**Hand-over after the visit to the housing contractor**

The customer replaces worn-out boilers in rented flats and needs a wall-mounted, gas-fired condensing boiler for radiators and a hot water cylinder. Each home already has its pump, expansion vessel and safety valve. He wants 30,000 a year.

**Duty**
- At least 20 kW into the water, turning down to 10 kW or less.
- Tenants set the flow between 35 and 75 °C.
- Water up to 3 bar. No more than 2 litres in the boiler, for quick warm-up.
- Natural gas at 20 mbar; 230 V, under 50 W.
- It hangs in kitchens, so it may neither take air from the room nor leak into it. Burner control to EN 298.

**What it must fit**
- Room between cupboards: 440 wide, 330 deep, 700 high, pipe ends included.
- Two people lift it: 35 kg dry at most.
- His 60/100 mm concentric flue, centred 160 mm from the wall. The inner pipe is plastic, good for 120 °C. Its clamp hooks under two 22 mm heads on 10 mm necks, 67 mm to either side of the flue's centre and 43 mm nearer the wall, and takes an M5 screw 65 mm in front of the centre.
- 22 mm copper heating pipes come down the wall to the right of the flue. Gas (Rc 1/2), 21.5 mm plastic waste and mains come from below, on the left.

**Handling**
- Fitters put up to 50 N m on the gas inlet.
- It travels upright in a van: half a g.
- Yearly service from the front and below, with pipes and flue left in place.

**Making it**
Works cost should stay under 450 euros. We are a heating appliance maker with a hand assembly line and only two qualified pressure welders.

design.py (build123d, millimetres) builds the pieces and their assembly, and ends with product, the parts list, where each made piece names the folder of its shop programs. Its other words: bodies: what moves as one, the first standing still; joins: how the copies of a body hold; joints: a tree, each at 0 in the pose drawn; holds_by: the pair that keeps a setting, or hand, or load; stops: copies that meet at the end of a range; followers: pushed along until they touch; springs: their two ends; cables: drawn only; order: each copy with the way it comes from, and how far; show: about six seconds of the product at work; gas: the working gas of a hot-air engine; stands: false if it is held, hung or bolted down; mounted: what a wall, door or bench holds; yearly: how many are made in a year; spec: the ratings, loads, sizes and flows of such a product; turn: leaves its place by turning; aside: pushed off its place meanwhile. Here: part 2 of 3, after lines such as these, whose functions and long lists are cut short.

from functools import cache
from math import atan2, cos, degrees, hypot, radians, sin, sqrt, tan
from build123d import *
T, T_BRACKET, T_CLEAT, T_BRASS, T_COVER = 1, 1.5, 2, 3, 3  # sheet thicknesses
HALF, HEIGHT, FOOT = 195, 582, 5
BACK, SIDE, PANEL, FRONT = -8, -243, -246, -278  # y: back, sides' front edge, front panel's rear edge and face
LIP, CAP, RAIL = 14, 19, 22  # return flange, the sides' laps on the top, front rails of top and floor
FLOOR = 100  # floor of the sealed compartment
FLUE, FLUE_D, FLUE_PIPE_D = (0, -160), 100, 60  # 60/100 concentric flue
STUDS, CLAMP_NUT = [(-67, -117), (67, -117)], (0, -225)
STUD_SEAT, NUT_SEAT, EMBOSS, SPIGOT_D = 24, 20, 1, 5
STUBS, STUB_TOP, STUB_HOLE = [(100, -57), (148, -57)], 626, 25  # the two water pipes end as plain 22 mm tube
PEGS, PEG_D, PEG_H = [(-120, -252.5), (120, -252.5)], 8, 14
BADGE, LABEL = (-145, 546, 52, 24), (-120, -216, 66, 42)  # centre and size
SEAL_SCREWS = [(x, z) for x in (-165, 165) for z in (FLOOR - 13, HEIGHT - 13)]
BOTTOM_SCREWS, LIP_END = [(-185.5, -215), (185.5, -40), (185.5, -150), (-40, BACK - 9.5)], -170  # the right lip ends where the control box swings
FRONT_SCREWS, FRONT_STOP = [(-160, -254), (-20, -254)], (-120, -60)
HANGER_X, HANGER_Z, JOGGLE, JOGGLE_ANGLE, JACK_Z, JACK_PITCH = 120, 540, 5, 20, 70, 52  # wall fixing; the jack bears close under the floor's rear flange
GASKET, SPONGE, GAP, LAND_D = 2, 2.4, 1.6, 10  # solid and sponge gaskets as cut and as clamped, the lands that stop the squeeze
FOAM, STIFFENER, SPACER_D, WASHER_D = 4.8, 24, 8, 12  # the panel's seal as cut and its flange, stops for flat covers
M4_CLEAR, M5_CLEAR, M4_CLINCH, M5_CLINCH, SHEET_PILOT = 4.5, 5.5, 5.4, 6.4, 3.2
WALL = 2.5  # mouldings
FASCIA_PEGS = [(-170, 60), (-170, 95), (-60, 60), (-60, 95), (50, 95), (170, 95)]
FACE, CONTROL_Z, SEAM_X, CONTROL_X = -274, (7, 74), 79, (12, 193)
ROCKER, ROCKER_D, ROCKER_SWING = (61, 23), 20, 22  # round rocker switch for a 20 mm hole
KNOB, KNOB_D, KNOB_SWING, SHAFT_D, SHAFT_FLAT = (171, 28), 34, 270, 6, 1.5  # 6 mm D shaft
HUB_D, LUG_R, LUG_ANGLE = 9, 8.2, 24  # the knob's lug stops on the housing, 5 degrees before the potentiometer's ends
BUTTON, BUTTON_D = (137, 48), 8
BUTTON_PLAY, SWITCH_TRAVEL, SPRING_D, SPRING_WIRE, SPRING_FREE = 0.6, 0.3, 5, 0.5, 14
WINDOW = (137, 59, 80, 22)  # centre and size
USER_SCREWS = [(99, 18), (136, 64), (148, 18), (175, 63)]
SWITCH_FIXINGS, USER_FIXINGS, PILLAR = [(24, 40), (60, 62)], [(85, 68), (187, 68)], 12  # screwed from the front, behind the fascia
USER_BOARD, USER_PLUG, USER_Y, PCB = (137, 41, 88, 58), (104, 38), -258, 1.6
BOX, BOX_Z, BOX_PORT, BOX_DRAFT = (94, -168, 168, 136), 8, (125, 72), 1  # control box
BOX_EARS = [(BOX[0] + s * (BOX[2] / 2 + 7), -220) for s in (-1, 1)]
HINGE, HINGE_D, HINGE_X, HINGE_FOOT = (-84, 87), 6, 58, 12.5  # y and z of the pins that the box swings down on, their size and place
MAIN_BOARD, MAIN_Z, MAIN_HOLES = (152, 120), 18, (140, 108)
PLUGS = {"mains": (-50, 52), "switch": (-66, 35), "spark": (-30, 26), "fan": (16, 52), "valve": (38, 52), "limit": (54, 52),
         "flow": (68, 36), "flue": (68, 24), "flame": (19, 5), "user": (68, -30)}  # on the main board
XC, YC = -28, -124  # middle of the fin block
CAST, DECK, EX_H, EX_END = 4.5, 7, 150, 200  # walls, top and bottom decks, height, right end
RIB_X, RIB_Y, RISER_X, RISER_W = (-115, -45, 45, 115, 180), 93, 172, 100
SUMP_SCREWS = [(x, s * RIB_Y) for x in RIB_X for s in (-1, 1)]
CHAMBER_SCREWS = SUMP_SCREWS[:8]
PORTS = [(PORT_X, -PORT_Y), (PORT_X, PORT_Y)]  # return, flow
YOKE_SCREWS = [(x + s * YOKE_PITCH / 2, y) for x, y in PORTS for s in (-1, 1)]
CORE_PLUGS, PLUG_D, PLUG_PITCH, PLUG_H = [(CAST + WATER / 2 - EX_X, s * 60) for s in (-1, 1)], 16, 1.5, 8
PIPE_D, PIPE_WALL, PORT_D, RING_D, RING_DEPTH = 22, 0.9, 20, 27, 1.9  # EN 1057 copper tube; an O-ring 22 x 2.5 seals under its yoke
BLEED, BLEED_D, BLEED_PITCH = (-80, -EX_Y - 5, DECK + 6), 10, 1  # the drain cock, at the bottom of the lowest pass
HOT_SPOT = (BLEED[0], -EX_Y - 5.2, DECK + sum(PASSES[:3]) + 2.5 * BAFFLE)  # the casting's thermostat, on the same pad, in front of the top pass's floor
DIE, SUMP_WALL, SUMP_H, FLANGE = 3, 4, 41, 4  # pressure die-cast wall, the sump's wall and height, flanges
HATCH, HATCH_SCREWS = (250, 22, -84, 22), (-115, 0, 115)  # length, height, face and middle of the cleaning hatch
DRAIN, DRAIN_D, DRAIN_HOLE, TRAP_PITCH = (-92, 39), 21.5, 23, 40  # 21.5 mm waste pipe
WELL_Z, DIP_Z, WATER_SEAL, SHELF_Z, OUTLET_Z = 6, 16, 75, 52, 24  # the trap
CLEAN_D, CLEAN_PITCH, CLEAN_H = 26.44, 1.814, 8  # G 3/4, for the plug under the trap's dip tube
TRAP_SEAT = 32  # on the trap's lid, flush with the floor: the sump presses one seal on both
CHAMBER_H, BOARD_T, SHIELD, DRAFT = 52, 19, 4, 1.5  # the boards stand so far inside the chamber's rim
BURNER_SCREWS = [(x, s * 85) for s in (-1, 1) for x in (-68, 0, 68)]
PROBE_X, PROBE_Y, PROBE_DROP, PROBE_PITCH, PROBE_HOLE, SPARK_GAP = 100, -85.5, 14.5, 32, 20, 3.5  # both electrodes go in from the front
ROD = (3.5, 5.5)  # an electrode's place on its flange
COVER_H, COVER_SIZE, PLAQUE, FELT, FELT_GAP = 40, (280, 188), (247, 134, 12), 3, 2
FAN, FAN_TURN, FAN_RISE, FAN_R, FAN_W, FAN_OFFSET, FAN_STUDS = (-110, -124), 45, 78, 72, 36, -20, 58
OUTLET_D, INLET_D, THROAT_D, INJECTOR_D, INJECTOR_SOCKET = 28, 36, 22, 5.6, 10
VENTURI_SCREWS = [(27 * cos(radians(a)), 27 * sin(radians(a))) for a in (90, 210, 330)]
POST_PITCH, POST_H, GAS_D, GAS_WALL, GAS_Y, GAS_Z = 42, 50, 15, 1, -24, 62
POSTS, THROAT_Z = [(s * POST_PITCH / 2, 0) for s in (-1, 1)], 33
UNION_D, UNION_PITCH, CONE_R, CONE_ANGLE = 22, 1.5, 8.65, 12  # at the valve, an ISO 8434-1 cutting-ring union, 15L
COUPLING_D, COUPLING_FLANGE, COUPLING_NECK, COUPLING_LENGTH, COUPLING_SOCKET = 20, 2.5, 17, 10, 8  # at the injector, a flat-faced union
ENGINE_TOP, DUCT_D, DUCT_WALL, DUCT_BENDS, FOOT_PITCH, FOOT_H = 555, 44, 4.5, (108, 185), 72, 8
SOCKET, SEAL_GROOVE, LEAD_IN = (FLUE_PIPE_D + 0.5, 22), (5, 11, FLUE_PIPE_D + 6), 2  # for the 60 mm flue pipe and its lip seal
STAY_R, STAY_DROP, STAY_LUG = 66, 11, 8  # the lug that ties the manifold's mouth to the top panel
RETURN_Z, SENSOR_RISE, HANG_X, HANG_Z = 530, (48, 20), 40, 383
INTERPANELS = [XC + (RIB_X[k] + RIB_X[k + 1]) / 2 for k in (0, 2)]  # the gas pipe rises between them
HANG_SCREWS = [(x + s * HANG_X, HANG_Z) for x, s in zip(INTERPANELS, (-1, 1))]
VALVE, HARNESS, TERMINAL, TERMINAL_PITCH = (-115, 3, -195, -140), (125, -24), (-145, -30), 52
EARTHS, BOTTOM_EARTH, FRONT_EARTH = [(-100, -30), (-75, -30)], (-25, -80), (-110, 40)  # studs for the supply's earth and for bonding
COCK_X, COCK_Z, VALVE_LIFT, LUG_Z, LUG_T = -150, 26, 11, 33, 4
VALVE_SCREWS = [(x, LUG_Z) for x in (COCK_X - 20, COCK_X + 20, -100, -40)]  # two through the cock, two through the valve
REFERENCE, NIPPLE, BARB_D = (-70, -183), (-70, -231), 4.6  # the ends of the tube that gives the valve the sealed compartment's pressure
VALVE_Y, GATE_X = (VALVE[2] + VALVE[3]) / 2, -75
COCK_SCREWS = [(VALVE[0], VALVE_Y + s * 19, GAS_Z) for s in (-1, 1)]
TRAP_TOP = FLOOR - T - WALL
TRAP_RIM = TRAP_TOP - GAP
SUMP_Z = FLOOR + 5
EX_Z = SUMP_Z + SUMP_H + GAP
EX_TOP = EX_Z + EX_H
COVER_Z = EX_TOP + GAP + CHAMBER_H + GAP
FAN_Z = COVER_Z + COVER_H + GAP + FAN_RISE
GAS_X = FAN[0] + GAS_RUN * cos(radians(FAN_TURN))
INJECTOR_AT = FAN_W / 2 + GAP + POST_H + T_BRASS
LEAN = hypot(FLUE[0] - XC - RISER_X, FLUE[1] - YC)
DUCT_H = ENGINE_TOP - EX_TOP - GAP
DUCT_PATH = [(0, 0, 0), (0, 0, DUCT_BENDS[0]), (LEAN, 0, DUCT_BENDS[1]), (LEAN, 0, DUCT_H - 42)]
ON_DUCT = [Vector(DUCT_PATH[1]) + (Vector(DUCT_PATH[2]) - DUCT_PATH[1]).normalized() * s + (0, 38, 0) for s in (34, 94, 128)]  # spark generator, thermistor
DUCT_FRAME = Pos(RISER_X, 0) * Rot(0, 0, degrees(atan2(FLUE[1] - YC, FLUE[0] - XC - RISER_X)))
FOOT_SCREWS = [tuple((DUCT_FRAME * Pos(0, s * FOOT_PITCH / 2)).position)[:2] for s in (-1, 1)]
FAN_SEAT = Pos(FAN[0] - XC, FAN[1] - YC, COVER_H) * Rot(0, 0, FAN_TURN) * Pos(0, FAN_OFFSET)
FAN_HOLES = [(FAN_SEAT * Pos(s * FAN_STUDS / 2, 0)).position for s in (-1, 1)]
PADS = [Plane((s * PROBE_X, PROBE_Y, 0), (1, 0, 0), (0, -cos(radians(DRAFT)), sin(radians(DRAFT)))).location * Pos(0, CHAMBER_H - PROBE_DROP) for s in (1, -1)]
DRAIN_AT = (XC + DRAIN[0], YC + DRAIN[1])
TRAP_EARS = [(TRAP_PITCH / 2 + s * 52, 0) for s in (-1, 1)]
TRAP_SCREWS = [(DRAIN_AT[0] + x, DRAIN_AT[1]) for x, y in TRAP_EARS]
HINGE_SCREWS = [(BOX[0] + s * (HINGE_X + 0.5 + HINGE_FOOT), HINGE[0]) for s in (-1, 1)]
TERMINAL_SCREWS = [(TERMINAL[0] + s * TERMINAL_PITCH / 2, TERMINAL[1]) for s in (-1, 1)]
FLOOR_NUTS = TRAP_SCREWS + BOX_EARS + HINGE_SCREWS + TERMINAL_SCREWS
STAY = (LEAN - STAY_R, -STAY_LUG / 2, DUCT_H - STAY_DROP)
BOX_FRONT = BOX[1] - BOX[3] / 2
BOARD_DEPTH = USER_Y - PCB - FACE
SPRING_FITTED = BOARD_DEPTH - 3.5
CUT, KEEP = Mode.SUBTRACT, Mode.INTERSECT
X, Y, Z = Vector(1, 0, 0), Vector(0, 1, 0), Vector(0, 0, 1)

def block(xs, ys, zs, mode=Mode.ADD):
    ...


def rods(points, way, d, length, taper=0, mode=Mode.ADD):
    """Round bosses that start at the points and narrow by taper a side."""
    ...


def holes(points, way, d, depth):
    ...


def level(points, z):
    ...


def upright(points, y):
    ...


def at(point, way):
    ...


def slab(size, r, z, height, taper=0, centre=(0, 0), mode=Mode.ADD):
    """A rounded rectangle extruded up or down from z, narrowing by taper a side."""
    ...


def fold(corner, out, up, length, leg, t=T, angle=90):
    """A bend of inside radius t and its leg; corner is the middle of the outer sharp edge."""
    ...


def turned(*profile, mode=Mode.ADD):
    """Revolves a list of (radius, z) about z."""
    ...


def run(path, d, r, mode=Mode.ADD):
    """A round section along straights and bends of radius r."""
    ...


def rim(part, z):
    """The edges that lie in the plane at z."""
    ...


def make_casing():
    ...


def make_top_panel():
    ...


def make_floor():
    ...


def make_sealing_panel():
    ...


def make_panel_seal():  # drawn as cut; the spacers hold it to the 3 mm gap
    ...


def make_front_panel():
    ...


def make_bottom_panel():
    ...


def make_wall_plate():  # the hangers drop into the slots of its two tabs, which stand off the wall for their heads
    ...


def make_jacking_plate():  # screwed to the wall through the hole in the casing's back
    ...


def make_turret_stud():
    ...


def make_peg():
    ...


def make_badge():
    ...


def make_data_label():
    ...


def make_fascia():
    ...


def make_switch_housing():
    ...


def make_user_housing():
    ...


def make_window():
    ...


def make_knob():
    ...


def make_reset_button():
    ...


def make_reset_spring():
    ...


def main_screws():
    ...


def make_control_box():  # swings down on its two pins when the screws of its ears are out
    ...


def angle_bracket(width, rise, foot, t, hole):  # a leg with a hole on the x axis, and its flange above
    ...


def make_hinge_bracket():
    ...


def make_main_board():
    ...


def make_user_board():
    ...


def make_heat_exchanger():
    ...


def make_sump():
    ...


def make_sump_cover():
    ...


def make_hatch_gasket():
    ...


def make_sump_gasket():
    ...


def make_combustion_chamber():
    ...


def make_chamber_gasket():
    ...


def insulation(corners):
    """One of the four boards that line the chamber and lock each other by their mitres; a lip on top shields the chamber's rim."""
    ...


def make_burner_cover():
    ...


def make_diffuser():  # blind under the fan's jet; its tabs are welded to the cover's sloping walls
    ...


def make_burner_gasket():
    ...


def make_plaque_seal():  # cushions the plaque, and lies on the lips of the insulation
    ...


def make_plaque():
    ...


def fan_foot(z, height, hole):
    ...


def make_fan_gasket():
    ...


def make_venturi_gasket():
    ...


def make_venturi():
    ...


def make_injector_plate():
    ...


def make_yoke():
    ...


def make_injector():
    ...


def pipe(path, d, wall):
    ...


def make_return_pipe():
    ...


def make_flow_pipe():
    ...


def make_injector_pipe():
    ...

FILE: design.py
def make_gas_coupling():  # brazed on the gas pipe; the nut draws its flat face against the washer
    with BuildPart() as p:
        rods([(0, 0, 0)], Z, COUPLING_D, COUPLING_FLANGE)
        rods([(0, 0, 0)], Z, COUPLING_NECK, COUPLING_LENGTH)
        holes([(0, 0, 0)], Z, GAS_D - 2 * GAS_WALL, COUPLING_LENGTH)
        holes([(0, 0, COUPLING_LENGTH)], -Z, GAS_D + 0.1, COUPLING_SOCKET)
    return p.part

def make_pipe_seal():
    with BuildPart() as p:
        slab((STUBS[1][0] - STUBS[0][0] + 46, 46), 23, 0, GASKET, centre=((STUBS[0][0] + STUBS[1][0]) / 2, STUBS[0][1]))
        holes(level(STUBS, 0), Z, PIPE_D - 1, GASKET)
    return p.part


def duct_foot(z, height):
    rods([(0, 0, z)], Z, DUCT_D + 12, height)
    with BuildSketch(Plane.XY.offset(z), mode=Mode.PRIVATE) as plan:
        ear = FOOT_PITCH / 2 + 8
        Polygon((24, 10), (7, ear), (-7, ear), (-24, 10), (-24, -10), (-7, -ear), (7, -ear), (24, -10), align=None)
        fillet(plan.vertices().filter_by(lambda v: abs(v.Y) > 30), 6)
    extrude(plan.sketch, height, Z)


def manifold_body(stock=0):
    neck = DUCT_PATH[-1][2]
    with BuildPart() as p:
        duct_foot(-stock, FOOT_H + stock + 1)
        for s in (-1, 1):
            split(bisect_by=Plane((0, s * FOOT_PITCH / 2, FOOT_H), z_dir=(0, s * sin(radians(1)), cos(radians(1)))), keep=Keep.BOTTOM)
        run(DUCT_PATH, DUCT_D + 2 * DUCT_WALL, 45)
        rods([(LEAN, 0, neck)], Z, DUCT_D + 2 * DUCT_WALL, 16, -degrees(atan2(10, 16)))
        rods([(LEAN, 0, neck + 16)], Z, DUCT_D + 2 * DUCT_WALL + 20, DUCT_H - neck - 16 + stock)
        for point, d in zip(ON_DUCT, (11, 11, 17)):
            rods([point], -Y, d, 20, -3)
        with Locations(Plane.XZ):
            for s in (-1, 1):
                slab((48, 18), 6, 0, s * STAY_LUG / 2, 3, (STAY[0] + 14, STAY[2]))
    return p.part


def manifold_core(past=0):
    neck = DUCT_PATH[-1][2]
    with BuildPart() as p:
        run([(0, 0, -past), *DUCT_PATH[1:]], DUCT_D, 45)
        rods([(LEAN, 0, neck)], Z, DUCT_D, 14, -degrees(atan2(6, 14)))
        rods([(LEAN, 0, neck + 14)], Z, DUCT_D + 12, DUCT_H - neck - 14 + past)
    return p.part


def make_flue_manifold():
    with BuildPart() as p:
        add(manifold_body())
        add(manifold_core(), mode=CUT)
        holes([(LEAN, 0, DUCT_H)], -Z, *SOCKET)
        rods([(LEAN, 0, DUCT_H)], -Z, SOCKET[0] + 2 * LEAD_IN, LEAD_IN, 45, CUT)
        holes([(LEAN, 0, DUCT_H - SEAL_GROOVE[0])], -Z, SEAL_GROOVE[2], SEAL_GROOVE[1] - SEAL_GROOVE[0])
        holes([(0, s * FOOT_PITCH / 2, 0) for s in (-1, 1)], Z, M5_CLEAR, FOOT_H + 1)
        holes(ON_DUCT[:2], -Y, 4, 8)
        holes(ON_DUCT[:2], -Y, 3.3, 10)
        holes(ON_DUCT[2:], -Y, 8, 20)
        holes([STAY], Y, M5_CLEAR + 1, STAY_LUG)
    return p.part


def make_flue_stay():
    with BuildPart() as p:
        angle_bracket(24, HEIGHT - 2 * T - ENGINE_TOP + STAY_DROP, 18, T_CLEAT, M5_CLINCH)
    return p.part


def make_manifold_gasket():
    with BuildPart() as p:
        duct_foot(0, GASKET)
        holes([(0, 0, 0)], Z, DUCT_D, GASKET)
        holes([(0, s * FOOT_PITCH / 2, 0) for s in (-1, 1)], Z, M5_CLEAR, GASKET)
    return p.part


def make_interpanel():  # keeps the engine upright; the slots leave its weight on the sump's feet
    t, back, reach = T_BRACKET, BACK - T, (RIB_X[1] - RIB_X[0]) / 2
    low, high = SUMP_Z + SUMP_H - FLANGE - t, EX_TOP + GAP + FLANGE + t
    with BuildPart() as p:
        block((-HANG_X - 12, HANG_X + 12), (back, back - t), (low + 2 * t, HANG_Z + 14))
        for x in (-reach, reach):
            block((x - 11, x + 11), (back, back - t), (high - 3 * t, high + 29), CUT)
            block((x - 9, x + 9), (back, back - t), (high - 3 * t, high - 2 * t))
            for z, way in ((low, -Z), (high, Z)):
                fold((x, back, z), way, -Y, 18, back - YC - RIB_Y + 5.5, t)
                holes([(x, YC + RIB_Y, z)], -way, M5_CLEAR, t)
        with BuildSketch(Plane.XZ.offset(-back)), Locations([(s * HANG_X, HANG_Z) for s in (-1, 1)]):
            SlotOverall(9, M5_CLEAR, rotation=90)
        extrude(amount=t, mode=CUT)
    return p.part


def make_valve_bracket():  # welded to the floor and the left wall, to take the fitter's torque on the gas inlet
    t, face, wall, low, top = T_CLEAT, VALVE[3], T - HALF, LUG_Z - 15, FLOOR - T
    left, right, below_floor = wall + 2 * t, VALVE_SCREWS[-1][0] + 10, FLOOR - LIP - 4
    with BuildPart() as p:
        block((left, right), (face, face + t), (low + 2 * t, top - 2 * t))
        for z, way in ((low, -Z), (top, Z)):
            fold(((left + right) / 2, face, z), way, Y, right - left, 16, t)
        fold((wall, face, (low + 4 * t + below_floor) / 2), -X, Y, below_floor - low - 4 * t, 16, t)
        holes(upright(VALVE_SCREWS, face), Y, M5_CLINCH, t)
    return p.part


def trap_room(inset):
    with BuildPart() as p:
        slab((TRAP_PITCH + 44 - 2 * inset, 44 - 2 * inset), 22 - inset, TRAP_RIM, SHELF_Z + inset - TRAP_RIM, 1, (TRAP_PITCH / 2, 0))
        fillet(rim(p, SHELF_Z + inset), 3 - inset)
        rods([(0, 0, SHELF_Z + inset)], -Z, 34 - 2 * inset, SHELF_Z - WELL_Z, 1)
        fillet(rim(p, WELL_Z + inset), 3 - inset)
    return p.part


def trap_flange(z, height):
    slab((TRAP_EARS[1][0] - TRAP_EARS[0][0] + 16, 54), 20, z, height, centre=(TRAP_PITCH / 2, 0))


def make_trap():  # cleaned out through the plug under its dip tube
    weir = DIP_Z + WATER_SEAL
    with BuildPart() as p:
        add(trap_room(0))
        trap_flange(TRAP_RIM, -WALL)
        add(trap_room(2), mode=CUT)
        rods([(0, 0, WELL_Z)], Z, 32, CLEAN_H, -1)
        holes([(0, 0, WELL_Z)], Z, CLEAN_D, CLEAN_H)
        rods(level(TRAP_EARS, TRAP_RIM), Z, SPACER_D, GAP, 2)
        holes(level(TRAP_EARS, TRAP_TOP), -Z, M4_CLEAR, GAP + WALL)
        rods([(TRAP_PITCH, 0, SHELF_Z)], -Z, DRAIN_D + 0.15, SHELF_Z - OUTLET_Z, 0.55)
        rods([(TRAP_PITCH, 0, SHELF_Z)], Z, DRAIN_D - 0.5, weir - SHELF_Z, 1)
        rods([(TRAP_PITCH, 0, OUTLET_Z)], Z, DRAIN_D - 4, weir - OUTLET_Z, 1, CUT)
    return p.part


def make_trap_lid():
    top = SUMP_Z + 2.5
    with BuildPart() as p:
        trap_flange(TRAP_TOP, WALL)
        rods([(0, 0, FLOOR - T)], Z, TRAP_SEAT, T, 5)
        slab((TRAP_PITCH + 39.6, 39.6), 19.8, TRAP_TOP, -4, 2, (TRAP_PITCH / 2, 0))  # locates gasket and cup
        slab((TRAP_PITCH + 35.6, 35.6), 17.8, TRAP_TOP - 4, 4, 2, (TRAP_PITCH / 2, 0), CUT)
        rods([(0, 0, TRAP_TOP)], -Z, 20.5, TRAP_TOP - DIP_Z, 1)
        rods([(0, 0, TRAP_TOP)], Z, 20.5, top - TRAP_TOP, 0.55)
        rods([(0, 0, top)], -Z, 16.5, top - DIP_Z, 1, CUT)
        holes(level(TRAP_EARS, TRAP_TOP), Z, M4_CLEAR, WALL)
    return p.part


def make_trap_gasket():
    with BuildPart() as p:
        trap_flange(0, SPONGE)
        slab((TRAP_PITCH + 40, 40), 20, 0, SPONGE, centre=(TRAP_PITCH / 2, 0), mode=CUT)
        holes(level(TRAP_EARS, 0), Z, SPACER_D + 0.5, SPONGE)
    return p.part


def ring(outer, inner, height):
    with BuildPart() as p:
        rods([(0, 0, 0)], Z, outer, height)
        holes([(0, 0, 0)], Z, inner, height)
    return p.part

def make_trap_seal():
    return ring(42, 19.5, 8)


# ---- Bought units, as their outsides

def make_fan():  # x is the rotor's axis, toward the inlet
    with BuildPart() as p:
        rods([(-FAN_W / 2, 0, 0)], X, 2 * FAN_R, FAN_W)
        rods([(-FAN_W / 2, 0, 0)], -X, 66, 45)
        slab((FAN_W, OUTLET_D + 8), 8, -FAN_RISE + 4, 40, centre=(0, FAN_OFFSET))
        with Locations((0, FAN_OFFSET)):
            fan_foot(-FAN_RISE, 4, M5_CLEAR)
        holes([(-FAN_W / 2 + 2, 0, 0)], X, 2 * FAN_R - 4, FAN_W - 9)
        holes([(0, FAN_OFFSET, -FAN_RISE)], Z, OUTLET_D, 40)
        holes([(0, 0, 0)], X, INLET_D, FAN_W)
        holes([(0, 0, 0)], -X, 6.1, 50)
        holes([(FAN_W / 2, x, y) for x, y in VENTURI_SCREWS], -X, 4, 6.5)
    return p.part


def make_impeller():
    with BuildPart() as p:
        turned((0, -50), (3, -50), (3, -15.5), (60, -15.5), (60, -14), (0, -14))
        with Locations((0, 0, -2)), PolarLocations(40, 9):
            Box(38, 1.5, 24, rotation=(0, 0, 25))
    return p.part


def make_gas_valve():
    x0, x1, y0, y1 = VALVE
    with BuildPart() as p:
        block((x0, x1), (y0, y1), (GAS_Z - 20, GAS_Z + 20))
        block((GATE_X - 25, GATE_X + 25), (y0, y0 - 27), (GAS_Z - 18, GAS_Z + 12))  # solenoids
        rods([(-20, y0, GAS_Z - 4)], -Y, 28, 12)  # regulator
        rods([(-42, y0, GAS_Z + z) for z in (-14, 2)], -Y, 8, 16)  # test points, toward the front
        rods([(*REFERENCE, GAS_Z - 20)], -Z, BARB_D, 10)
        rods([(GAS_X, y1, GAS_Z)], Y, UNION_D, 11)
        for x, z in VALVE_SCREWS[2:]:
            block((x - 8, x + 8), (y1, y1 - LUG_T), (z - 7, GAS_Z))
        holes(upright(VALVE_SCREWS[2:], y1), -Y, M5_CLEAR, LUG_T)
        holes([(x0, VALVE_Y, GAS_Z)], X, 10, GAS_X - x0 + 8)
        holes([(GAS_X, VALVE_Y - 7, GAS_Z)], Y, 12, y1 - VALVE_Y + 12)
        holes([(GAS_X, y1 + 1, GAS_Z)], Y, GAS_D + 0.1, 10)
        rods([(GAS_X, y1 + 11, GAS_Z)], -Y, 2 * CONE_R, 6, CONE_ANGLE, CUT)
        holes([(GATE_X, VALVE_Y + 6, GAS_Z)], -Y, 14.1, 24 + VALVE_LIFT)
        holes(COCK_SCREWS, X, 4, 9)
    return p.part

def make_gas_cock():  # Rc 1/2 female inlet, facing down
    x, reach = COCK_X, VALVE[0] - COCK_X
    with BuildPart() as p:
        block((x - 27, x + 27), (VALVE[3], VALVE[3] - LUG_T), (LUG_Z - 7, LUG_Z + 7))
        block((x - 6, x + 6), (VALVE[3], VALVE_Y), (LUG_Z - 7, LUG_Z + 7))
        holes(upright(VALVE_SCREWS[:2], VALVE[3]), -Y, M5_CLEAR, LUG_T)
        block((VALVE[0], VALVE[0] - 4), (VALVE_Y - 25, VALVE_Y + 25), (GAS_Z - 13, GAS_Z + 13))
        rods([(VALVE[0], VALVE_Y, GAS_Z)], -X, 18, reach)
        rods([(x, VALVE_Y, 0)], Z, 27, GAS_Z + 12)
        add(Pos(x, VALVE_Y) * hexagon(27.2, 14, 20.96, 0))
        rods([(x, VALVE_Y, COCK_Z)], -Y, 21, 16)
        holes([(x, VALVE_Y + 9, COCK_Z)], -Y, 16.1, 23)
        holes([(x, VALVE_Y, COCK_Z)], -Y, 12.1, 16)
        holes([(VALVE[0], VALVE_Y, GAS_Z)], -X, 10, reach)
        holes([(x, VALVE_Y, 0)], Z, 12, GAS_Z + 5)
        holes([(x, VALVE_Y, 0)], Z, 20.96, 14)
        holes(COCK_SCREWS, -X, M4_CLEAR, 4)
    return p.part


def make_cock_plug():
    with BuildPart() as p:
        turned((0, -9), (8, -9), (8, 14), (6, 14), (6, 17), (0, 17))
        block((-4, 4), (-4, 4), (17, 25))
        holes([(0, -8, 0)], Y, 10, 16)
    return p.part


def make_union_nut():  # z = 0 is the fitting's mouth
    with BuildPart() as p:
        add(Pos(0, 0, -8) * hexagon(27, 17, GAS_D + 0.2, 0))
        turned((0, -8), (UNION_D / 2, -8), (UNION_D / 2, 3), (9.5, 3), (GAS_D / 2, 5), (0, 5), mode=CUT)
    return p.part


def make_injector_nut():  # z = 0 is the injector's mouth
    with BuildPart() as p:
        add(Pos(0, 0, -8) * hexagon(27, 15, COUPLING_NECK + 0.3, 0))
        holes([(0, 0, -8)], Z, UNION_D, 8 + GAP + COUPLING_FLANGE)
    return p.part


def hose_fitting(af, d, length, barb, reach):
    """A hexagon with a thread below and a hose's barb above."""
    with BuildPart() as p:
        add(hexagon(af, af / 2, d, length))
        rods([(0, 0, af / 2)], Z, barb, reach)
    return p.part


def make_sensing_nipple():
    with BuildPart() as p:
        add(hose_fitting(8, 5, 6, BARB_D, 10))
        holes([(0, 0, -6)], Z, 2, 20)
    return p.part


def make_sensing_tube():
    return pipe([(*REFERENCE, GAS_Z - 21), (*REFERENCE, 16), (*NIPPLE, 16), (*NIPPLE, FLOOR - 6)], 7, 1.5)


def make_drain_adaptor():  # z = 0 is the end of the trap's outlet
    with BuildPart() as p:
        rods([(0, 0, -22)], Z, 27, 44)
        rods([(0, 0, z) for z in (-22, 8)], Z, 32, 14)
        holes([(0, 0, -22)], Z, DRAIN_D, 44)
    return p.part


def make_trap_plug():  # z = 0 is its seat
    with BuildPart() as p:
        add(hexagon(30, WELL_Z, CLEAN_D, CLEAN_H - 1))
        holes([(0, 0, 3)], -Z, 21, CLEAN_H + 2)
    return p.part


def make_cutting_ring():
    with BuildPart() as p:
        turned((GAS_D / 2, -4), (CONE_R - 4 * tan(radians(CONE_ANGLE)), -4), (CONE_R, 0), (CONE_R, 1), (9.5, 1), (9.5, 3), (GAS_D / 2, 5))
    return p.part


def grommet(hole, bore, sheet):
    r, b = hole / 2, bore / 2
    with BuildPart() as p:
        turned((b, -2), (r + 1.5, -2), (r + 1.5, 0), (r, 0), (r, sheet), (r + 1.5, sheet), (r + 1.5, sheet + 2), (b, sheet + 2))
    return p.part


def electrode(spark):
    with BuildPart() as p:
        slab((PROBE_PITCH + 11, 26), 10, 0, 2)
        holes([(s * PROBE_PITCH / 2, 0, 0) for s in (-1, 1)], Z, M4_CLEAR, 2)
        rods([(*ROD, 16)], -Z, 6, 40)
        rods([(*ROD, -24)], -Z, 3, 26)
        if spark:
            rods([(*ROD, -48.4)], -X, 2.8, 6.5 - SPARK_GAP)
            rods([(ROD[0] - 8, ROD[1], 0)], -Z, 3, 52)  # the earth rod
    return p.part


def make_spark_generator():
    pitch = (ON_DUCT[1] - ON_DUCT[0]).length
    with BuildPart() as p:
        slab((pitch + 10, 14), 5, 0, 2)
        slab((pitch - 14, 34), 3, 0, 28)
        holes([(s * pitch / 2, 0, 0) for s in (-1, 1)], Z, M4_CLEAR, 2)
    return p.part


def make_flue_thermistor():
    with BuildPart() as p:
        turned((0, -36), (2.5, -36), (2.5, -10), (4, -10), (4, 0), (7, 0), (7, 5), (4, 5), (4, 14), (0, 14))
    return p.part


def make_casting_thermostat():
    with BuildPart() as p:
        rods([(0, 0, 0)], Z, 16, 12)
        rods([(0, 0, 0)], -Z, 4, 5)
    return p.part


def make_pipe_sensor():  # with its spring clip
    with BuildPart() as p:
        rods([(0, 0, -8)], Z, PIPE_D + 1, 16)
        block((-8, 8), (9, 24), (-8, 8))
        holes([(0, 0, -8)], Z, PIPE_D, 16)
        block((-9, 9), (0, -15), (-8, 8), CUT)
    return p.part


def make_mains_connector():  # the socket, and in it the plug that the installer pulls down and wires
    with BuildPart() as p:
        slab((TERMINAL_PITCH + 10, 20), 2, 0, 3)
        slab((42, 20), 1, 0, 50)
        rods([(0, 0, 50)], Z, 14, 10)
        holes([(s * TERMINAL_PITCH / 2, 0, 0) for s in (-1, 1)], Z, M4_CLEAR, 3)
    return p.part


def make_rocker_body():
    with BuildPart() as p:
        r = ROCKER_D / 2
        turned((0, -17), (r, -17), (r, -WALL - 3), (r, 0), (r + 2, 0), (r + 1.5, 2), (0, 2))
        block((-1, 1), (0, r + 0.8), (0, -8))
        for s in (-1, 1):
            rods([(s * (r - 1), 0, -WALL)], -Z, 3.2, 4, 8)  # snap tabs
            block((-2.4, 2.4), (s * 4, s * 4.8), (-17, -24))  # blades
        holes([(0, 0, 2)], -Z, 17, 8)
        holes([(-r + 0.5, 0, -1)], X, 2.1, ROCKER_D - 1)
    return p.part


def make_rocker():
    with BuildPart() as p:
        Sphere(8.2)
        block((-9, 9), (-9, 9), (-3, 4.5), KEEP)
        rods([(-9.4, 0, 0)], X, 2, 18.8)
    return p.part


def make_potentiometer():
    with BuildPart() as p:
        slab((11, 10), 1, 0, 6.5)
        holes([(0, 0, 1)], Z, SHAFT_D + 0.1, 6)
    return p.part


def make_pot_shaft():
    top = BOARD_DEPTH
    with BuildPart() as p:
        rods([(0, 0, 1)], Z, SHAFT_D, top - 0.5)
        block((-4, 4), (SHAFT_FLAT, 4), (top - 7.5, top + 1), CUT)
    return p.part


def make_reset_switch():
    with BuildPart() as p:
        slab((6, 6), 0.5, 0, 3.5)
        holes([(0, 0, 1.5 - SWITCH_TRAVEL)], Z, 3.6, 3)
    return p.part


def bar(d, length):
    with BuildPart() as p:
        rods([(0, 0, 0)], Z, d, length)
    return p.part


def make_core_plug():
    with BuildPart() as p:
        rods([(0, 0, 0)], Z, PLUG_D, PLUG_H)
        with BuildSketch():
            RegularPolygon(4, 6, major_radius=False)
        extrude(amount=4, mode=CUT)
    return p.part


def pan_screw(d, length):
    head, high = {2.9: (5.5, 2.4), 4: (8, 3.1), 4.2: (8, 3.5), 5: (9.5, 3.7)}[d]
    with BuildPart() as p:
        turned((0, -length), (d / 2, -length), (d / 2, 0), (head / 2, 0), (head / 2, high / 2), (head * 0.3, high), (0, high))
    return p.part


def hexagon(af, height, d, length):
    """A bolt, or a nut if length is 0."""
    with BuildPart() as p:
        with BuildSketch():
            RegularPolygon(af / 2, 6, major_radius=False)
        extrude(amount=height)
        rods([(0, 0, 0)], -Z, d, length) if length else holes([(0, 0, 0)], Z, d, height)
    return p.part


def clinch_nut(d, shank, body):
    with BuildPart() as p:
        turned((d / 2, -0.9), (shank / 2, -0.9), (shank / 2, 0), (body / 2, 0), (body / 2, 2), (d / 2, 2))
    return p.part


def o_ring(bore, cord):
    with BuildPart() as p:
        Torus((bore + cord) / 2, cord / 2)
    return p.part


def wire(colour, *points, d=1.8):
    points = [Vector(p) for p in points]
    ways = [(points[min(k + 1, len(points) - 1)] - points[max(k - 1, 0)]).normalized() for k in range(len(points))]
    return {"d": d, "finish": f"{colour} plastic", "through": [["casing", p, w] for p, w in zip(points, ways)]}


def facing(x, y, z):
    """x to the right, y up, z toward the user."""
    return Pos(x, y, z) * Plane.XZ.location


def copies(name, last, first=1):
    return [f"{name}-{k}" for k in range(first, last + 1)]


def put(names, way, travel=30):
    return {"put": [names] if isinstance(names, str) else names, "from": way, "travel": travel}


SOLID, SOFT = (Pos(0, 0, -(t + GAP) / 2) for t in (GASKET, SPONGE))  # a gasket under the piece that clamps it
SUMP, ENGINE, CHAMBER, COVER = (Pos(XC, YC, z) for z in (SUMP_Z, EX_Z, EX_TOP + GAP, COVER_Z))
DUCT = CHAMBER * DUCT_FRAME
BLOWER = Pos(*FAN, FAN_Z) * Rot(0, 0, FAN_TURN)
AXIAL = BLOWER * Plane.YZ.location
VENTURI = AXIAL * Pos(0, 0, FAN_W / 2 + GAP)
LID = facing(XC, YC + HATCH[2] - GAP, SUMP_Z + HATCH[3])
LIMIT = ENGINE * facing(*HOT_SPOT)
SPARK = DUCT * Plane((ON_DUCT[0] + ON_DUCT[1]) / 2, ON_DUCT[1] - ON_DUCT[0], Y).location
PROBE = DUCT * at(ON_DUCT[2], Y)
TIE = DUCT * Pos(STAY) * Rot(0, 0, 90)
MOUTH, UNION = AXIAL * Pos(0, 0, INJECTOR_AT + 17), at((GAS_X, VALVE[3] + 11, GAS_Z), Y)
BONDS = [*[Pos(*p, FLOOR) * Rot(180, 0, 0) for p in EARTHS], Pos(*BOTTOM_EARTH, FOOT - T), at((FRONT_EARTH[0], FRONT, FRONT_EARTH[1]), Y)]
COCK, SENSOR_Z = (COCK_X, VALVE_Y, COCK_Z), [EX_TOP + rise for rise in SENSOR_RISE]
ON_BOARD, BUTTON_TRAVEL = USER_Y - PCB, BUTTON_PLAY + SWITCH_TRAVEL

if __name__ == "__main__":
    m5x8, m5x12, m5x16, m4x8, m4x10 = (pan_screw(*s) for s in ((5, 8), (5, 12), (5, 16), (4, 8), (4, 10)))
    sheet_screw, clinch, floor_nut = pan_screw(4.2, 9.5), clinch_nut(5, M5_CLINCH, 8.7), clinch_nut(4, M4_CLINCH, 7.9)
    stud, peg, yoke, interpanel, hinge = make_turret_stud(), make_peg(), make_yoke(), make_interpanel(), make_hinge_bracket()
    end_board, washer, sensor = insulation([(1, -1), (1, 1)]), ring(WASHER_D, 6.4, GAP), make_pipe_sensor()
    assembly = Compound(children=[
        Pos() * make_casing(),  # Casing-1
        Pos() * make_top_panel(),  # Top panel-1
        Pos() * make_floor(),  # Floor-1
        Pos() * make_valve_bracket(),  # Valve bracket-1
        TIE * Pos(-T_CLEAT, 0) * make_flue_stay(),  # Flue stay-1
        *[at((s * HANGER_X, BACK, HANGER_Z), Y) * stud for s in (-1, 1)],  # Hanger
        Pos() * make_wall_plate(),  # Wall plate-1
        *[Pos(*p, HEIGHT - T + EMBOSS) * stud for p in STUDS],  # Turret stud
        at((*CLAMP_NUT, HEIGHT - 2 * T + EMBOSS), -Z) * clinch,  # Clinch nut-1
        *[at(p, Y) * clinch for p in upright(SEAL_SCREWS, SIDE + T) + upright(HANG_SCREWS, BACK) + upright(VALVE_SCREWS, VALVE[3] + T_CLEAT)],  # Clinch nut
        Pos(*NIPPLE, FLOOR) * clinch,  # Clinch nut-12
        TIE * at((-T_CLEAT, 0, 0), -X) * clinch,  # Clinch nut-13
        *[Pos(*p, FLOOR) * floor_nut for p in FLOOR_NUTS],  # Floor nut
        facing(0, 0, JACK_Z) * make_jacking_plate(),  # Jacking plate-1
        facing(0, 0, JACK_Z) * bar(5, 20),  # Jacking screw-1
        *[at((0, y, JACK_Z), way) * hexagon(8, 4.7, 5, 0) for y, way in ((BACK, Y), (BACK - T, -Y))],  # Lock nut
        Pos(*LABEL[:2], HEIGHT - T) * make_data_label(),  # Data label-1
        Pos(0, 0, HEIGHT - 2 * T - GASKET) * make_pipe_seal(),  # Pipe seal-1
        Pos(*HARNESS, FLOOR - T) * grommet(16, 10, T),  # Grommet-1
        Pos(GAS_X, GAS_Y, FLOOR - T) * grommet(GAS_D + 7, GAS_D - 0.4, T),  # Gas grommet-1
        facing(0, (SIDE + PANEL + FOAM) / 2, 0) * make_panel_seal(),  # Panel seal-1
        *[at(p, -Y) * ring(SPACER_D, 5.3, SIDE - PANEL) for p in upright(SEAL_SCREWS, SIDE)],  # Panel spacer
        Pos() * make_sealing_panel(),  # Sealing panel-1
        *[Pos(*p, HEIGHT - T) * peg for p in PEGS],  # Peg
        *[at(p, -Y) * m5x8 for p in upright(SEAL_SCREWS, PANEL - T)],  # Panel screw
        Pos() * make_front_panel(),  # Front panel-1
        facing(BADGE[0], FRONT, BADGE[1]) * make_badge(),  # Badge-1
        facing(0, FRONT, 0) * make_fascia(),  # Fascia-1
        *[at(p, Y) * ring(10, 3.3, 0.6) for p in upright(FASCIA_PEGS, FRONT + T)],  # Star washer
        Pos() * make_bottom_panel(),  # Bottom panel-1
        *[at(p, -Z) * sheet_screw for p in level(BOTTOM_SCREWS + FRONT_SCREWS, FOOT - T)],  # Bottom screw
        ENGINE * make_heat_exchanger(),  # Heat exchanger-1
        *[ENGINE * Pos(*p, 0.5) * make_core_plug() for p in CORE_PLUGS],  # Core plug
        ENGINE * at(Vector(BLEED) - Y, -Y) * hose_fitting(14, BLEED_D, 8, 8, 15),  # Drain cock-1
        LIMIT * make_casting_thermostat(),  # Casting thermostat-1
        ENGINE * SOFT * make_sump_gasket(),  # Sump gasket-1
        SUMP * make_sump(),  # Sump-1
        LID * SOFT * make_hatch_gasket(),  # Hatch gasket-1
        LID * make_sump_cover(),  # Sump cover-1
        *[LID * Pos(x, 0, T_COVER) * m5x12 for x in HATCH_SCREWS],  # Cover screw
        *[LID * Pos(x, 0, -GAP) * washer for x in HATCH_SCREWS],  # Stop washer
        *[Pos(x, 0) * interpanel for x in INTERPANELS],  # Interpanel
        *[SUMP * at((x, y, SUMP_H - FLANGE - T_BRACKET * (y > 0 and x < RIB_X[-1])), -Z) * m5x16 for x, y in SUMP_SCREWS],  # Sump screw
        *[CHAMBER * Pos(x, y, FLANGE + T_BRACKET * (y > 0)) * m5x16 for x, y in CHAMBER_SCREWS],  # Chamber screw
        *[at(p, -Y) * m5x8 for p in upright(HANG_SCREWS, BACK - T - T_BRACKET)],  # Interpanel screw
        CHAMBER * SOFT * make_chamber_gasket(),  # Chamber gasket-1
        CHAMBER * make_combustion_chamber(),  # Combustion chamber-1
        ENGINE * Pos(0, 0, EX_H) * insulation([(-1, -1), (1, -1)]),  # Front insulation-1
        ENGINE * Pos(0, 0, EX_H) * insulation([(1, 1), (-1, 1)]),  # Rear insulation-1
        *[ENGINE * Pos(0, 0, EX_H) * Rot(0, 0, a) * end_board for a in (0, 180)],  # End insulation
        CHAMBER * PADS[0] * electrode(True),  # Ignition electrode-1
        CHAMBER * PADS[1] * electrode(False),  # Detection electrode-1
        *[CHAMBER * pad * Pos(s * PROBE_PITCH / 2, 0, 2) * m4x8 for pad in PADS for s in (-1, 1)],  # Electrode screw

        CHAMBER * Pos(0, 0, CHAMBER_H - (FELT - FELT_GAP) / 2) * make_plaque_seal(),  # Plaque seal-1
        CHAMBER * Pos(0, 0, CHAMBER_H + FELT_GAP) * make_plaque(),  # Burner plaque-1
        COVER * SOFT * make_burner_gasket(),  # Burner gasket-1
        COVER * make_burner_cover(),  # Burner cover-1
        COVER * make_diffuser(),  # Diffuser-1
        *[COVER * Pos(*p, T_BRACKET) * hexagon(8, 3.5, 5, 12) for p in BURNER_SCREWS[:3]],  # Burner screw
        *[COVER * Pos(*p, T_BRACKET) * hexagon(8, 45, 5, 12) for p in BURNER_SCREWS[3:]],  # Extended screw
        *[COVER * Pos(p - Z * T_BRACKET) * bar(5, 16) for p in FAN_HOLES],  # Fan stud
        *[COVER * Pos(p) * washer for p in FAN_HOLES],  # Stop washer
        COVER * FAN_SEAT * Pos(0, 0, GAP) * SOFT * make_fan_gasket(),  # Fan gasket-1
        BLOWER * make_fan(),  # Fan-1
        AXIAL * make_impeller(),  # Impeller-1
        *[COVER * Pos(p + Z * (GAP + 4)) * hexagon(8, 6.2, 5, 0) for p in FAN_HOLES],  # Fan nut
        VENTURI * SOLID * make_venturi_gasket(),  # Venturi gasket-1
        VENTURI * make_venturi(),  # Venturi-1
        *[VENTURI * Pos(*p, DIE) * m4x10 for p in VENTURI_SCREWS],  # Venturi screw
        VENTURI * Pos(0, 0, POST_H) * make_injector_plate(),  # Injector plate-1
        *[VENTURI * Pos(*p, POST_H + T_BRASS) * m4x10 for p in POSTS],  # Injector screw
        AXIAL * Pos(0, 0, INJECTOR_AT) * make_injector(),  # Injector-1
        MOUTH * Pos(0, 0, GAP) * SOLID * ring(COUPLING_D, GAS_D - 2 * GAS_WALL, GASKET),  # Gas washer-1
        MOUTH * Pos(0, 0, GAP) * make_gas_coupling(),  # Gas coupling-1
        MOUTH * make_injector_nut(),  # Injector nut-1
        Pos() * make_injector_pipe(),  # Injector pipe-1
        UNION * make_union_nut(),  # Union nut-1
        UNION * make_cutting_ring(),  # Cutting ring-1
        Pos() * make_gas_valve(),  # Gas valve-1
        facing(GATE_X, VALVE_Y + 6, GAS_Z) * bar(14, 24),  # Valve plunger-1
        Pos() * make_gas_cock(),  # Gas cock-1
        facing(*COCK) * make_cock_plug(),  # Cock plug-1
        *[at(Vector(p) - X * 4, -X) * m4x10 for p in COCK_SCREWS],  # Cock screw
        *[at(p, -Y) * m5x12 for p in upright(VALVE_SCREWS, VALVE[3] - LUG_T)],  # Valve screw

        at((*NIPPLE, FLOOR - T), -Z) * make_sensing_nipple(),  # Sensing nipple-1
        Pos() * make_sensing_tube(),  # Sensing tube-1
        DUCT * SOLID * make_manifold_gasket(),  # Manifold gasket-1
        DUCT * make_flue_manifold(),  # Flue manifold-1
        *[CHAMBER * Pos(*p, FOOT_H + 0.05) * pan_screw(5, 20) for p in FOOT_SCREWS],  # Manifold screw
        TIE * at((STAY_LUG, 0, 0), X) * m5x16,  # Stay screw-1
        DUCT * Pos(LEAN, 0, DUCT_H - SEAL_GROOVE[1]) * ring(SEAL_GROOVE[2] + 0.4, FLUE_PIPE_D - 1, SEAL_GROOVE[1] - SEAL_GROOVE[0]),  # Flue seal-1
        PROBE * make_flue_thermistor(),  # Flue thermistor-1
        SPARK * make_spark_generator(),  # Spark generator-1
        *[DUCT * at(p + Y * 2, Y) * m4x8 for p in ON_DUCT[:2]],  # Generator screw
        Pos() * make_return_pipe(),  # Return pipe-1
        Pos(*STUBS[1], EX_TOP) * make_flow_pipe(),  # Flow pipe-1
        *[ENGINE * Pos(*p, EX_H) * yoke for p in PORTS],  # Yoke
        *[ENGINE * Pos(*p, EX_H - RING_DEPTH / 2) * o_ring(PIPE_D, 2.5) for p in PORTS],  # Port ring
        *[ENGINE * Pos(*p, EX_H + T_BRASS) * m5x12 for p in YOKE_SCREWS],  # Yoke screw
        Pos(*STUBS[1], SENSOR_Z[0]) * sensor,  # Flow thermistor-1
        Pos(*STUBS[1], SENSOR_Z[1]) * sensor,  # Overheat thermostat-1
        Pos(*DRAIN_AT, FLOOR - 0.9) * make_trap_seal(),  # Trap seal-1
        Pos(*DRAIN_AT) * make_trap_lid(),  # Trap lid-1
        Pos(*DRAIN_AT, TRAP_TOP) * SOFT * make_trap_gasket(),  # Trap gasket-1
        Pos(*DRAIN_AT) * make_trap(),  # Trap-1
        at((*DRAIN_AT, WELL_Z), -Z) * make_trap_plug(),  # Trap plug-1
        *[at(p, -Z) * m4x10 for p in level(TRAP_SCREWS, TRAP_RIM - WALL)],  # Trap screw
        Pos(DRAIN_AT[0] + TRAP_PITCH, DRAIN_AT[1], OUTLET_Z) * make_drain_adaptor(),  # Drain adaptor-1
        Pos(*TERMINAL, FLOOR - T) * Rot(180, 0, 0) * make_mains_connector(),  # Mains connector-1
        *[at(p, -Z) * m4x8 for p in level(TERMINAL_SCREWS, FLOOR - T - 3)],  # Connector screw
        *[bond * bar(4, 10) for bond in BONDS],  # Earth stud
        *[bond * Pos(0, 0, T) * ring(8, 4.3, 1.2) for bond in BONDS],  # Earth lug
        *[bond * Pos(0, 0, T + 1.2) * hexagon(7, 3.2, 4, 0) for bond in BONDS],  # Earth nut
        Pos() * make_control_box(),  # Control box-1
        *[Pos(BOX[0] + s * (HINGE_X + 0.5), *HINGE) * Rot(0, 0, 90 - 90 * s) * hinge for s in (-1, 1)],  # Hinge bracket
        *[at(p, -Z) * m4x8 for p in level(HINGE_SCREWS, FLOOR - T - T_BRACKET) + level(BOX_EARS, FLOOR - T - 3)],  # Box screw
        facing(BOX_PORT[0], BOX_FRONT + BOX[3] - 0.5, BOX_PORT[1]) * grommet(16, 10, 2),  # Box grommet-1
        Pos(*BOX[:2], MAIN_Z) * make_main_board(),  # Main board-1
        *[Pos(*p, MAIN_Z + PCB) * pan_screw(2.9, 8) for p in main_screws()],  # Board screw
        facing(USER_BOARD[0], USER_Y, USER_BOARD[1]) * make_user_board(),  # User board-1
        *[at(p, Y) * pan_screw(2.9, 8) for p in upright(USER_SCREWS, USER_Y)],  # Board screw
        facing(0, BOX_FRONT, 0) * make_user_housing(),  # User housing-1
        facing(0, BOX_FRONT, 0) * make_switch_housing(),  # Switch housing-1
        *[at(p, -Y) * pan_screw(2.9, 9.5) for p in upright(SWITCH_FIXINGS + USER_FIXINGS, BOX_FRONT - PILLAR - 2)],  # Housing screw
        facing(WINDOW[0], FACE + 1, WINDOW[1]) * make_window(),  # Window-1
        facing(KNOB[0], ON_BOARD, KNOB[1]) * make_potentiometer(),  # Potentiometer-1
        facing(KNOB[0], ON_BOARD, KNOB[1]) * make_pot_shaft(),  # Potentiometer shaft-1
        facing(KNOB[0], FACE, KNOB[1]) * make_knob(),  # Knob-1
        facing(KNOB[0], FACE + WALL + 0.9, KNOB[1]) * ring(18.4, HUB_D - 0.12, 0.6),  # Knob clip-1
        facing(BUTTON[0], ON_BOARD, BUTTON[1]) * make_reset_switch(),  # Reset switch-1
        facing(BUTTON[0], ON_BOARD - 1.5, BUTTON[1]) * bar(3.5, 3.5),  # Reset plunger-1
        facing(BUTTON[0], FACE, BUTTON[1]) * make_reset_button(),  # Reset button-1
        facing(BUTTON[0], FACE + SPRING_FITTED, BUTTON[1]) * make_reset_spring(),  # Reset spring-1
        facing(ROCKER[0], FACE, ROCKER[1]) * make_rocker_body(),  # Mains switch-1
        facing(ROCKER[0], FACE + 1, ROCKER[1]) * Rot(ROCKER_SWING / 2, 0, 0) * make_rocker(),  # Rocker-1
    ])


# ---- Harness

def plug(name, pin=0, pitch=2.5):
    x, y = PLUGS[name]
    start = Vector(BOX[0] + x, BOX[1] + y, MAIN_Z + PCB) + (Y if abs(x) > 60 or name == "flame" else X) * pin * pitch
    return [start, start + Z * 38]


def terminal(pin):
    entry = plug("mains", pin, 7.5)[0] + (0, -5, 5)
    return [entry, entry - Y * 6, entry + (0, -13, 12), entry + (0, -13, 33)]


def loom(k, rising=True):
    """The k-th wire's way out of the control box, and up behind the exchanger."""
    a, b = 0.9 * sqrt(k) * cos(2.4 * k), 0.9 * sqrt(k) * sin(2.4 * k)
    out = [(BOX_PORT[0] + a, BOX_FRONT + BOX[3] + y, BOX_PORT[1] + b) for y in (-10, -1, 12)]
    return out + [(HARNESS[0] + a, HARNESS[1] + b, z) for z in (FLOOR - 14, FLOOR, FLOOR + 14, EX_TOP) if rising]


def spot(frame, *point):
    return (frame * Pos(*point)).position


to_front = lambda x: [(x, BOX_FRONT + y, USER_PLUG[1] + z) for y, z in ((24, 24), (8, 19), (5.5, 5), (0, 0), (-7, 0))]
over_duct = lambda k: [(75 + 2 * k, -32, 420), (66 + 2 * k, -120, 500), (60 + 2 * k, -205, 490)]
to_casting = lambda k: [*[(x, y, z + 3 * k) for x, y, z in ((176, -30, 312), (183, -70, 312), (183, -180, 312), (174, -222, 310), (140, -235, 306), (0, -236, 290), (-70, -235, 272))],
                        spot(LIMIT, 7.4, 6 * k - 3, 8)]
cables = [
    wire("white", (*TERMINAL, 0), (*TERMINAL, 20), (*TERMINAL, FLOOR - T - 60), d=9),
    wire("green", (TERMINAL[0] + 21, TERMINAL[1], 86), (TERMINAL[0] + 36, TERMINAL[1], 87), spot(BONDS[0], -4, 0, T + 0.6)),
    wire("green", spot(BONDS[1], 4, 0, T + 0.6), (-50, -32, 80), (-32, -50, 22), spot(BONDS[2], 0, 4, T + 0.6)),
    wire("green", spot(BONDS[1], 0, -4, T + 0.6), (-66, -22, 70), (-48, -50, 18), (-50, -130, 11), (-98, -175, 11), (-108, -235, 19), (-110, -262, 24),
         (FRONT_EARTH[0], FRONT + T + 0.9, FRONT_EARTH[1] - 4)),
    *[wire(c, *terminal(k - 1), *loom(k, False), (60, -58, 82 + 2 * k), (-10, -50, 86 + 2 * k), (-125, -50, 82 + 2 * k), (TERMINAL[0] + 8 * k - 16, TERMINAL[1] - 10, 86))
      for k, c in enumerate(("brown", "blue", "black"))],
    *[wire(c, *plug("switch", s, 5), *to_front(ROCKER[0] + s), (ROCKER[0], FACE + 24, ROCKER[1] + s * 4.4))
      for s, c in ((-1, "brown"), (1, "red"))],
    *[wire("violet", *plug("user", k - 1.5), *to_front(USER_PLUG[0] + 2.5 * (k - 1.5)), (USER_PLUG[0] + 2.5 * (k - 1.5), USER_Y, USER_PLUG[1]), d=1.4) for k in range(4)],
    *[wire(c, *plug("valve", k - 0.5, 3), *loom(3 + k, False), (60, -64, 80 + 2 * k), (0, -70, 86 + 2 * k), (-14, -150, 89 + 2 * k), (-48, -198, 88 + 2 * k), (GATE_X + 15 - 6 * k, VALVE[2] - 14, GAS_Z + 12))
      for k, c in enumerate(("black", "blue"))],
    *[wire(c, *plug(name, k - 0.5, pitch), *loom(n + k), (140 + 6 * k, -22, z - 14), (STUBS[1][0] + 6 * k - 3, STUBS[1][1] + 24, z))
      for name, c, n, pitch, z in (("flow", "red", 5, 2.5, SENSOR_Z[0]), ("limit", "orange", 7, 5, SENSOR_Z[1])) for k in (0, 1) if (name, k) != ("limit", 1)],
    wire("orange", *plug("limit", 0.5, 5), *loom(8), (150, -16, 306), *to_casting(0)),  # the two thermostats are in series
    wire("orange", (STUBS[1][0] + 3, STUBS[1][1] + 24, SENSOR_Z[1]), (162, -22, 316), *to_casting(1)),
    *[wire("yellow", *plug("flue", k - 0.5), *loom(9 + k), *over_duct(k), spot(PROBE, 0, 3 * k - 1.5, 14)) for k in (0, 1)],
    *[wire(c, *plug("spark", k - 0.5, 15), *loom(11 + k), *over_duct(2 + k), spot(SPARK, 8 * k, -17, 14)) for k, c in enumerate(("blue", "brown"))],
    *[wire(c, *plug("fan", k - 2), *loom(13 + k), (70 - 2 * k, -28, 420), (0, -40 - 2 * k, 505), (-110, -62 - 2 * k, 548), (-160 - 2 * k, -130, 535), spot(BLOWER, -36 - 3 * k, 0, 33))
      for k, c in enumerate(("red", "black", "yellow", "pink", "blue"))],
    wire("white", *plug("flame", -0.5, 7.92), *loom(18), *over_duct(-1), (20, -232, 410), (-100, -236, 360), spot(CHAMBER * PADS[1], *ROD, 16)),
    wire("green", *plug("flame", 0.5, 7.92), *loom(19), spot(CHAMBER, *CHAMBER_SCREWS[-1], FLANGE + 5)),
    wire("black", spot(SPARK, -8, 8, 28), (88, -228, 400), (78, -236, 365), spot(CHAMBER * PADS[0], *ROD, 16), d=5),
    wire("green", spot(SPARK, -16, 8, 28), (98, -228, 400), (92, -228, 365), spot(CHAMBER * PADS[0], PROBE_PITCH / 2, 0, 5)),
]

WHITE, GREY, ZINC, ALLOY, RUBBER = "white paint", "#e4e4e4 plastic", "zinc steel", "aluminium", "black rubber"
STEEL, GALVANISED, EPDM = "steel DC01", "galvanised steel DX51D", "rubber EPDM"
made = {
    **dict.fromkeys(("Casing", "Top panel", "Floor", "Valve bracket", "Flue stay", "Sealing panel", "Front panel"), (STEEL, WHITE)),
    **dict.fromkeys(("Wall plate", "Jacking plate", "Bottom panel", "Interpanel", "Hinge bracket"), (GALVANISED, ZINC)),
    **dict.fromkeys(("Turret stud", "Hanger", "Peg"), ("cold-heading steel C10C", WHITE)),
    **dict.fromkeys(("Manifold gasket", "Pipe seal"), (EPDM, RUBBER)),
    **dict.fromkeys(("Sump gasket", "Hatch gasket", "Trap seal", "Trap gasket", "Panel seal"), ("foam", "black foam")),  # closed-cell EPDM sponge
    **dict.fromkeys(("Chamber gasket", "Burner gasket", "Fan gasket"), ("foam", "#a8432e foam")),  # closed-cell silicone sponge
    "Plaque seal": ("felt", "white felt"),  # ceramic fibre felt
    **dict.fromkeys(("Heat exchanger", "Sump", "Flue manifold"), ("aluminium A356", ALLOY)),
    **dict.fromkeys(("Combustion chamber", "Venturi"), ("aluminium A380", ALLOY)),
    **dict.fromkeys(("Return pipe", "Flow pipe", "Injector pipe"), ("copper", "copper")),
    **dict.fromkeys(("Yoke", "Injector plate"), ("brass C260", "brass")),
    **dict.fromkeys(("Injector", "Gas coupling"), ("brass C360", "brass")),
    **dict.fromkeys(("Trap", "Trap lid"), ("PP", "white plastic")),
    **dict.fromkeys(("Control box", "User housing", "Switch housing"), ("PC-ABS V0", "white plastic")),
    **dict.fromkeys(("Knob", "Reset button"), ("ABS", "white plastic")),
    **dict.fromkeys(("Main board", "User board"), ("FR4", "green plastic")),
    "Fascia": ("ABS", GREY), "Window": ("PC", "clear"), "Badge": ("PC", GREY), "Data label": ("PET", GREY), "Venturi gasket": ("rubber NBR", RUBBER),
    "Sump cover": ("aluminium 5052-H32", ALLOY),
    **dict.fromkeys(("Burner cover", "Diffuser", "Reset spring"), ("stainless steel 304", "stainless steel")),
}
standard = {
    "ISO7045 M5x8": ("Panel screw", "Interpanel screw"), "ISO7089 M6": ("Stop washer",), "ISO7045 M5x12": ("Yoke screw", "Valve screw"),
    "ISO7045 M5x16": ("Sump screw", "Chamber screw", "Stay screw"), "ISO7045 M5x20": ("Manifold screw",), "ISO4017 M5x12": ("Burner screw",),
    "ISO7045 M4x8": ("Generator screw", "Connector screw", "Box screw"),
    "ISO7045 M4x10": ("Venturi screw", "Injector screw", "Cock screw", "Trap screw"),  # those on the fan have thread lock
    "TAPPING 4.2x9.5": ("Bottom screw",), "TAPPING 2.9x8": ("Board screw",), "TAPPING 2.9x9.5": ("Housing screw",), "CLINCH M5": ("Clinch nut",), "CLINCH M4": ("Floor nut",),
    "STUD M5x16": ("Fan stud",), "STUD M5x20": ("Jacking screw",), "STUD M4x10": ("Earth stud",), "ISO4032 M5": ("Lock nut",), "ISO4032 M4": ("Earth nut",),
    "ORING 22x2.5": ("Port ring",), "ISO7040 M5": ("Fan nut",),
}


def unit(name, material, finish, grams, *threads):
    return {"bought": name, "material": material, "finish": finish, "grams": grams, "threads": list(threads)}


def thread(male, d, pitch, start, way, length):
    return {"male": male, "d": d, "pitch": pitch, "from": start, "to": Vector(start) + way * length}


FAN_UNIT, VALVE_UNIT = "premix gas fan 24 V DC 25 W, brushless, with speed signal", "1:1 gas control valve 24 V DC 9 W, spring closed"
COCK_UNIT = "quarter-turn gas service cock with fixing lug, flanged elbow and seal, Rc 1/2"
POT, TACT, MAINS = "potentiometer 10k, 9 mm, 6 mm D shaft, 280 deg", "tactile switch 6 x 6 x 5", "round rocker switch 20 mm, 250 V 6 A"

units = {
    "Fan": unit(FAN_UNIT, "aluminium", ALLOY, 1100, *[thread(False, 4, 0.7, (FAN_W / 2, *p), -X, 6.5) for p in VENTURI_SCREWS]),
    "Impeller": unit(FAN_UNIT, "PA6-GF30", "black plastic", 90),
    "Gas valve": unit(VALVE_UNIT, "aluminium", ALLOY, 750, thread(True, UNION_D, UNION_PITCH, (GAS_X, VALVE[3] + 11, GAS_Z), -Y, 10),
                      *[thread(False, 4, 0.7, p, X, 9) for p in COCK_SCREWS]),
    "Valve plunger": unit(VALVE_UNIT, "stainless steel", "stainless steel", 25),
    "Gas cock": unit(COCK_UNIT, "brass", "brass", 210, thread(False, 20.96, 1.814, (COCK[0], COCK[1], 0), Z, 14)), "Cock plug": unit(COCK_UNIT, "brass", "brass", 35),
    "Union nut": unit("union nut 15L, M22 x 1.5", "brass", "brass", 42, thread(False, UNION_D, UNION_PITCH, (0, 0, -8), Z, 11)),
    "Injector nut": unit("flat-faced union nut M22 x 1.5", "brass", "brass", 34, thread(False, UNION_D, UNION_PITCH, (0, 0, -8), Z, 11)),
    "Gas washer": unit("gas sealing washer 20 x 13 x 2, EN 549", "rubber NBR", RUBBER, 0.5),
    "Sensing nipple": unit("hose nipple M5 for 4 mm tube, with seal", "brass", "brass", 3, thread(True, 5, 0.8, (0, 0, 0), -Z, 6)),
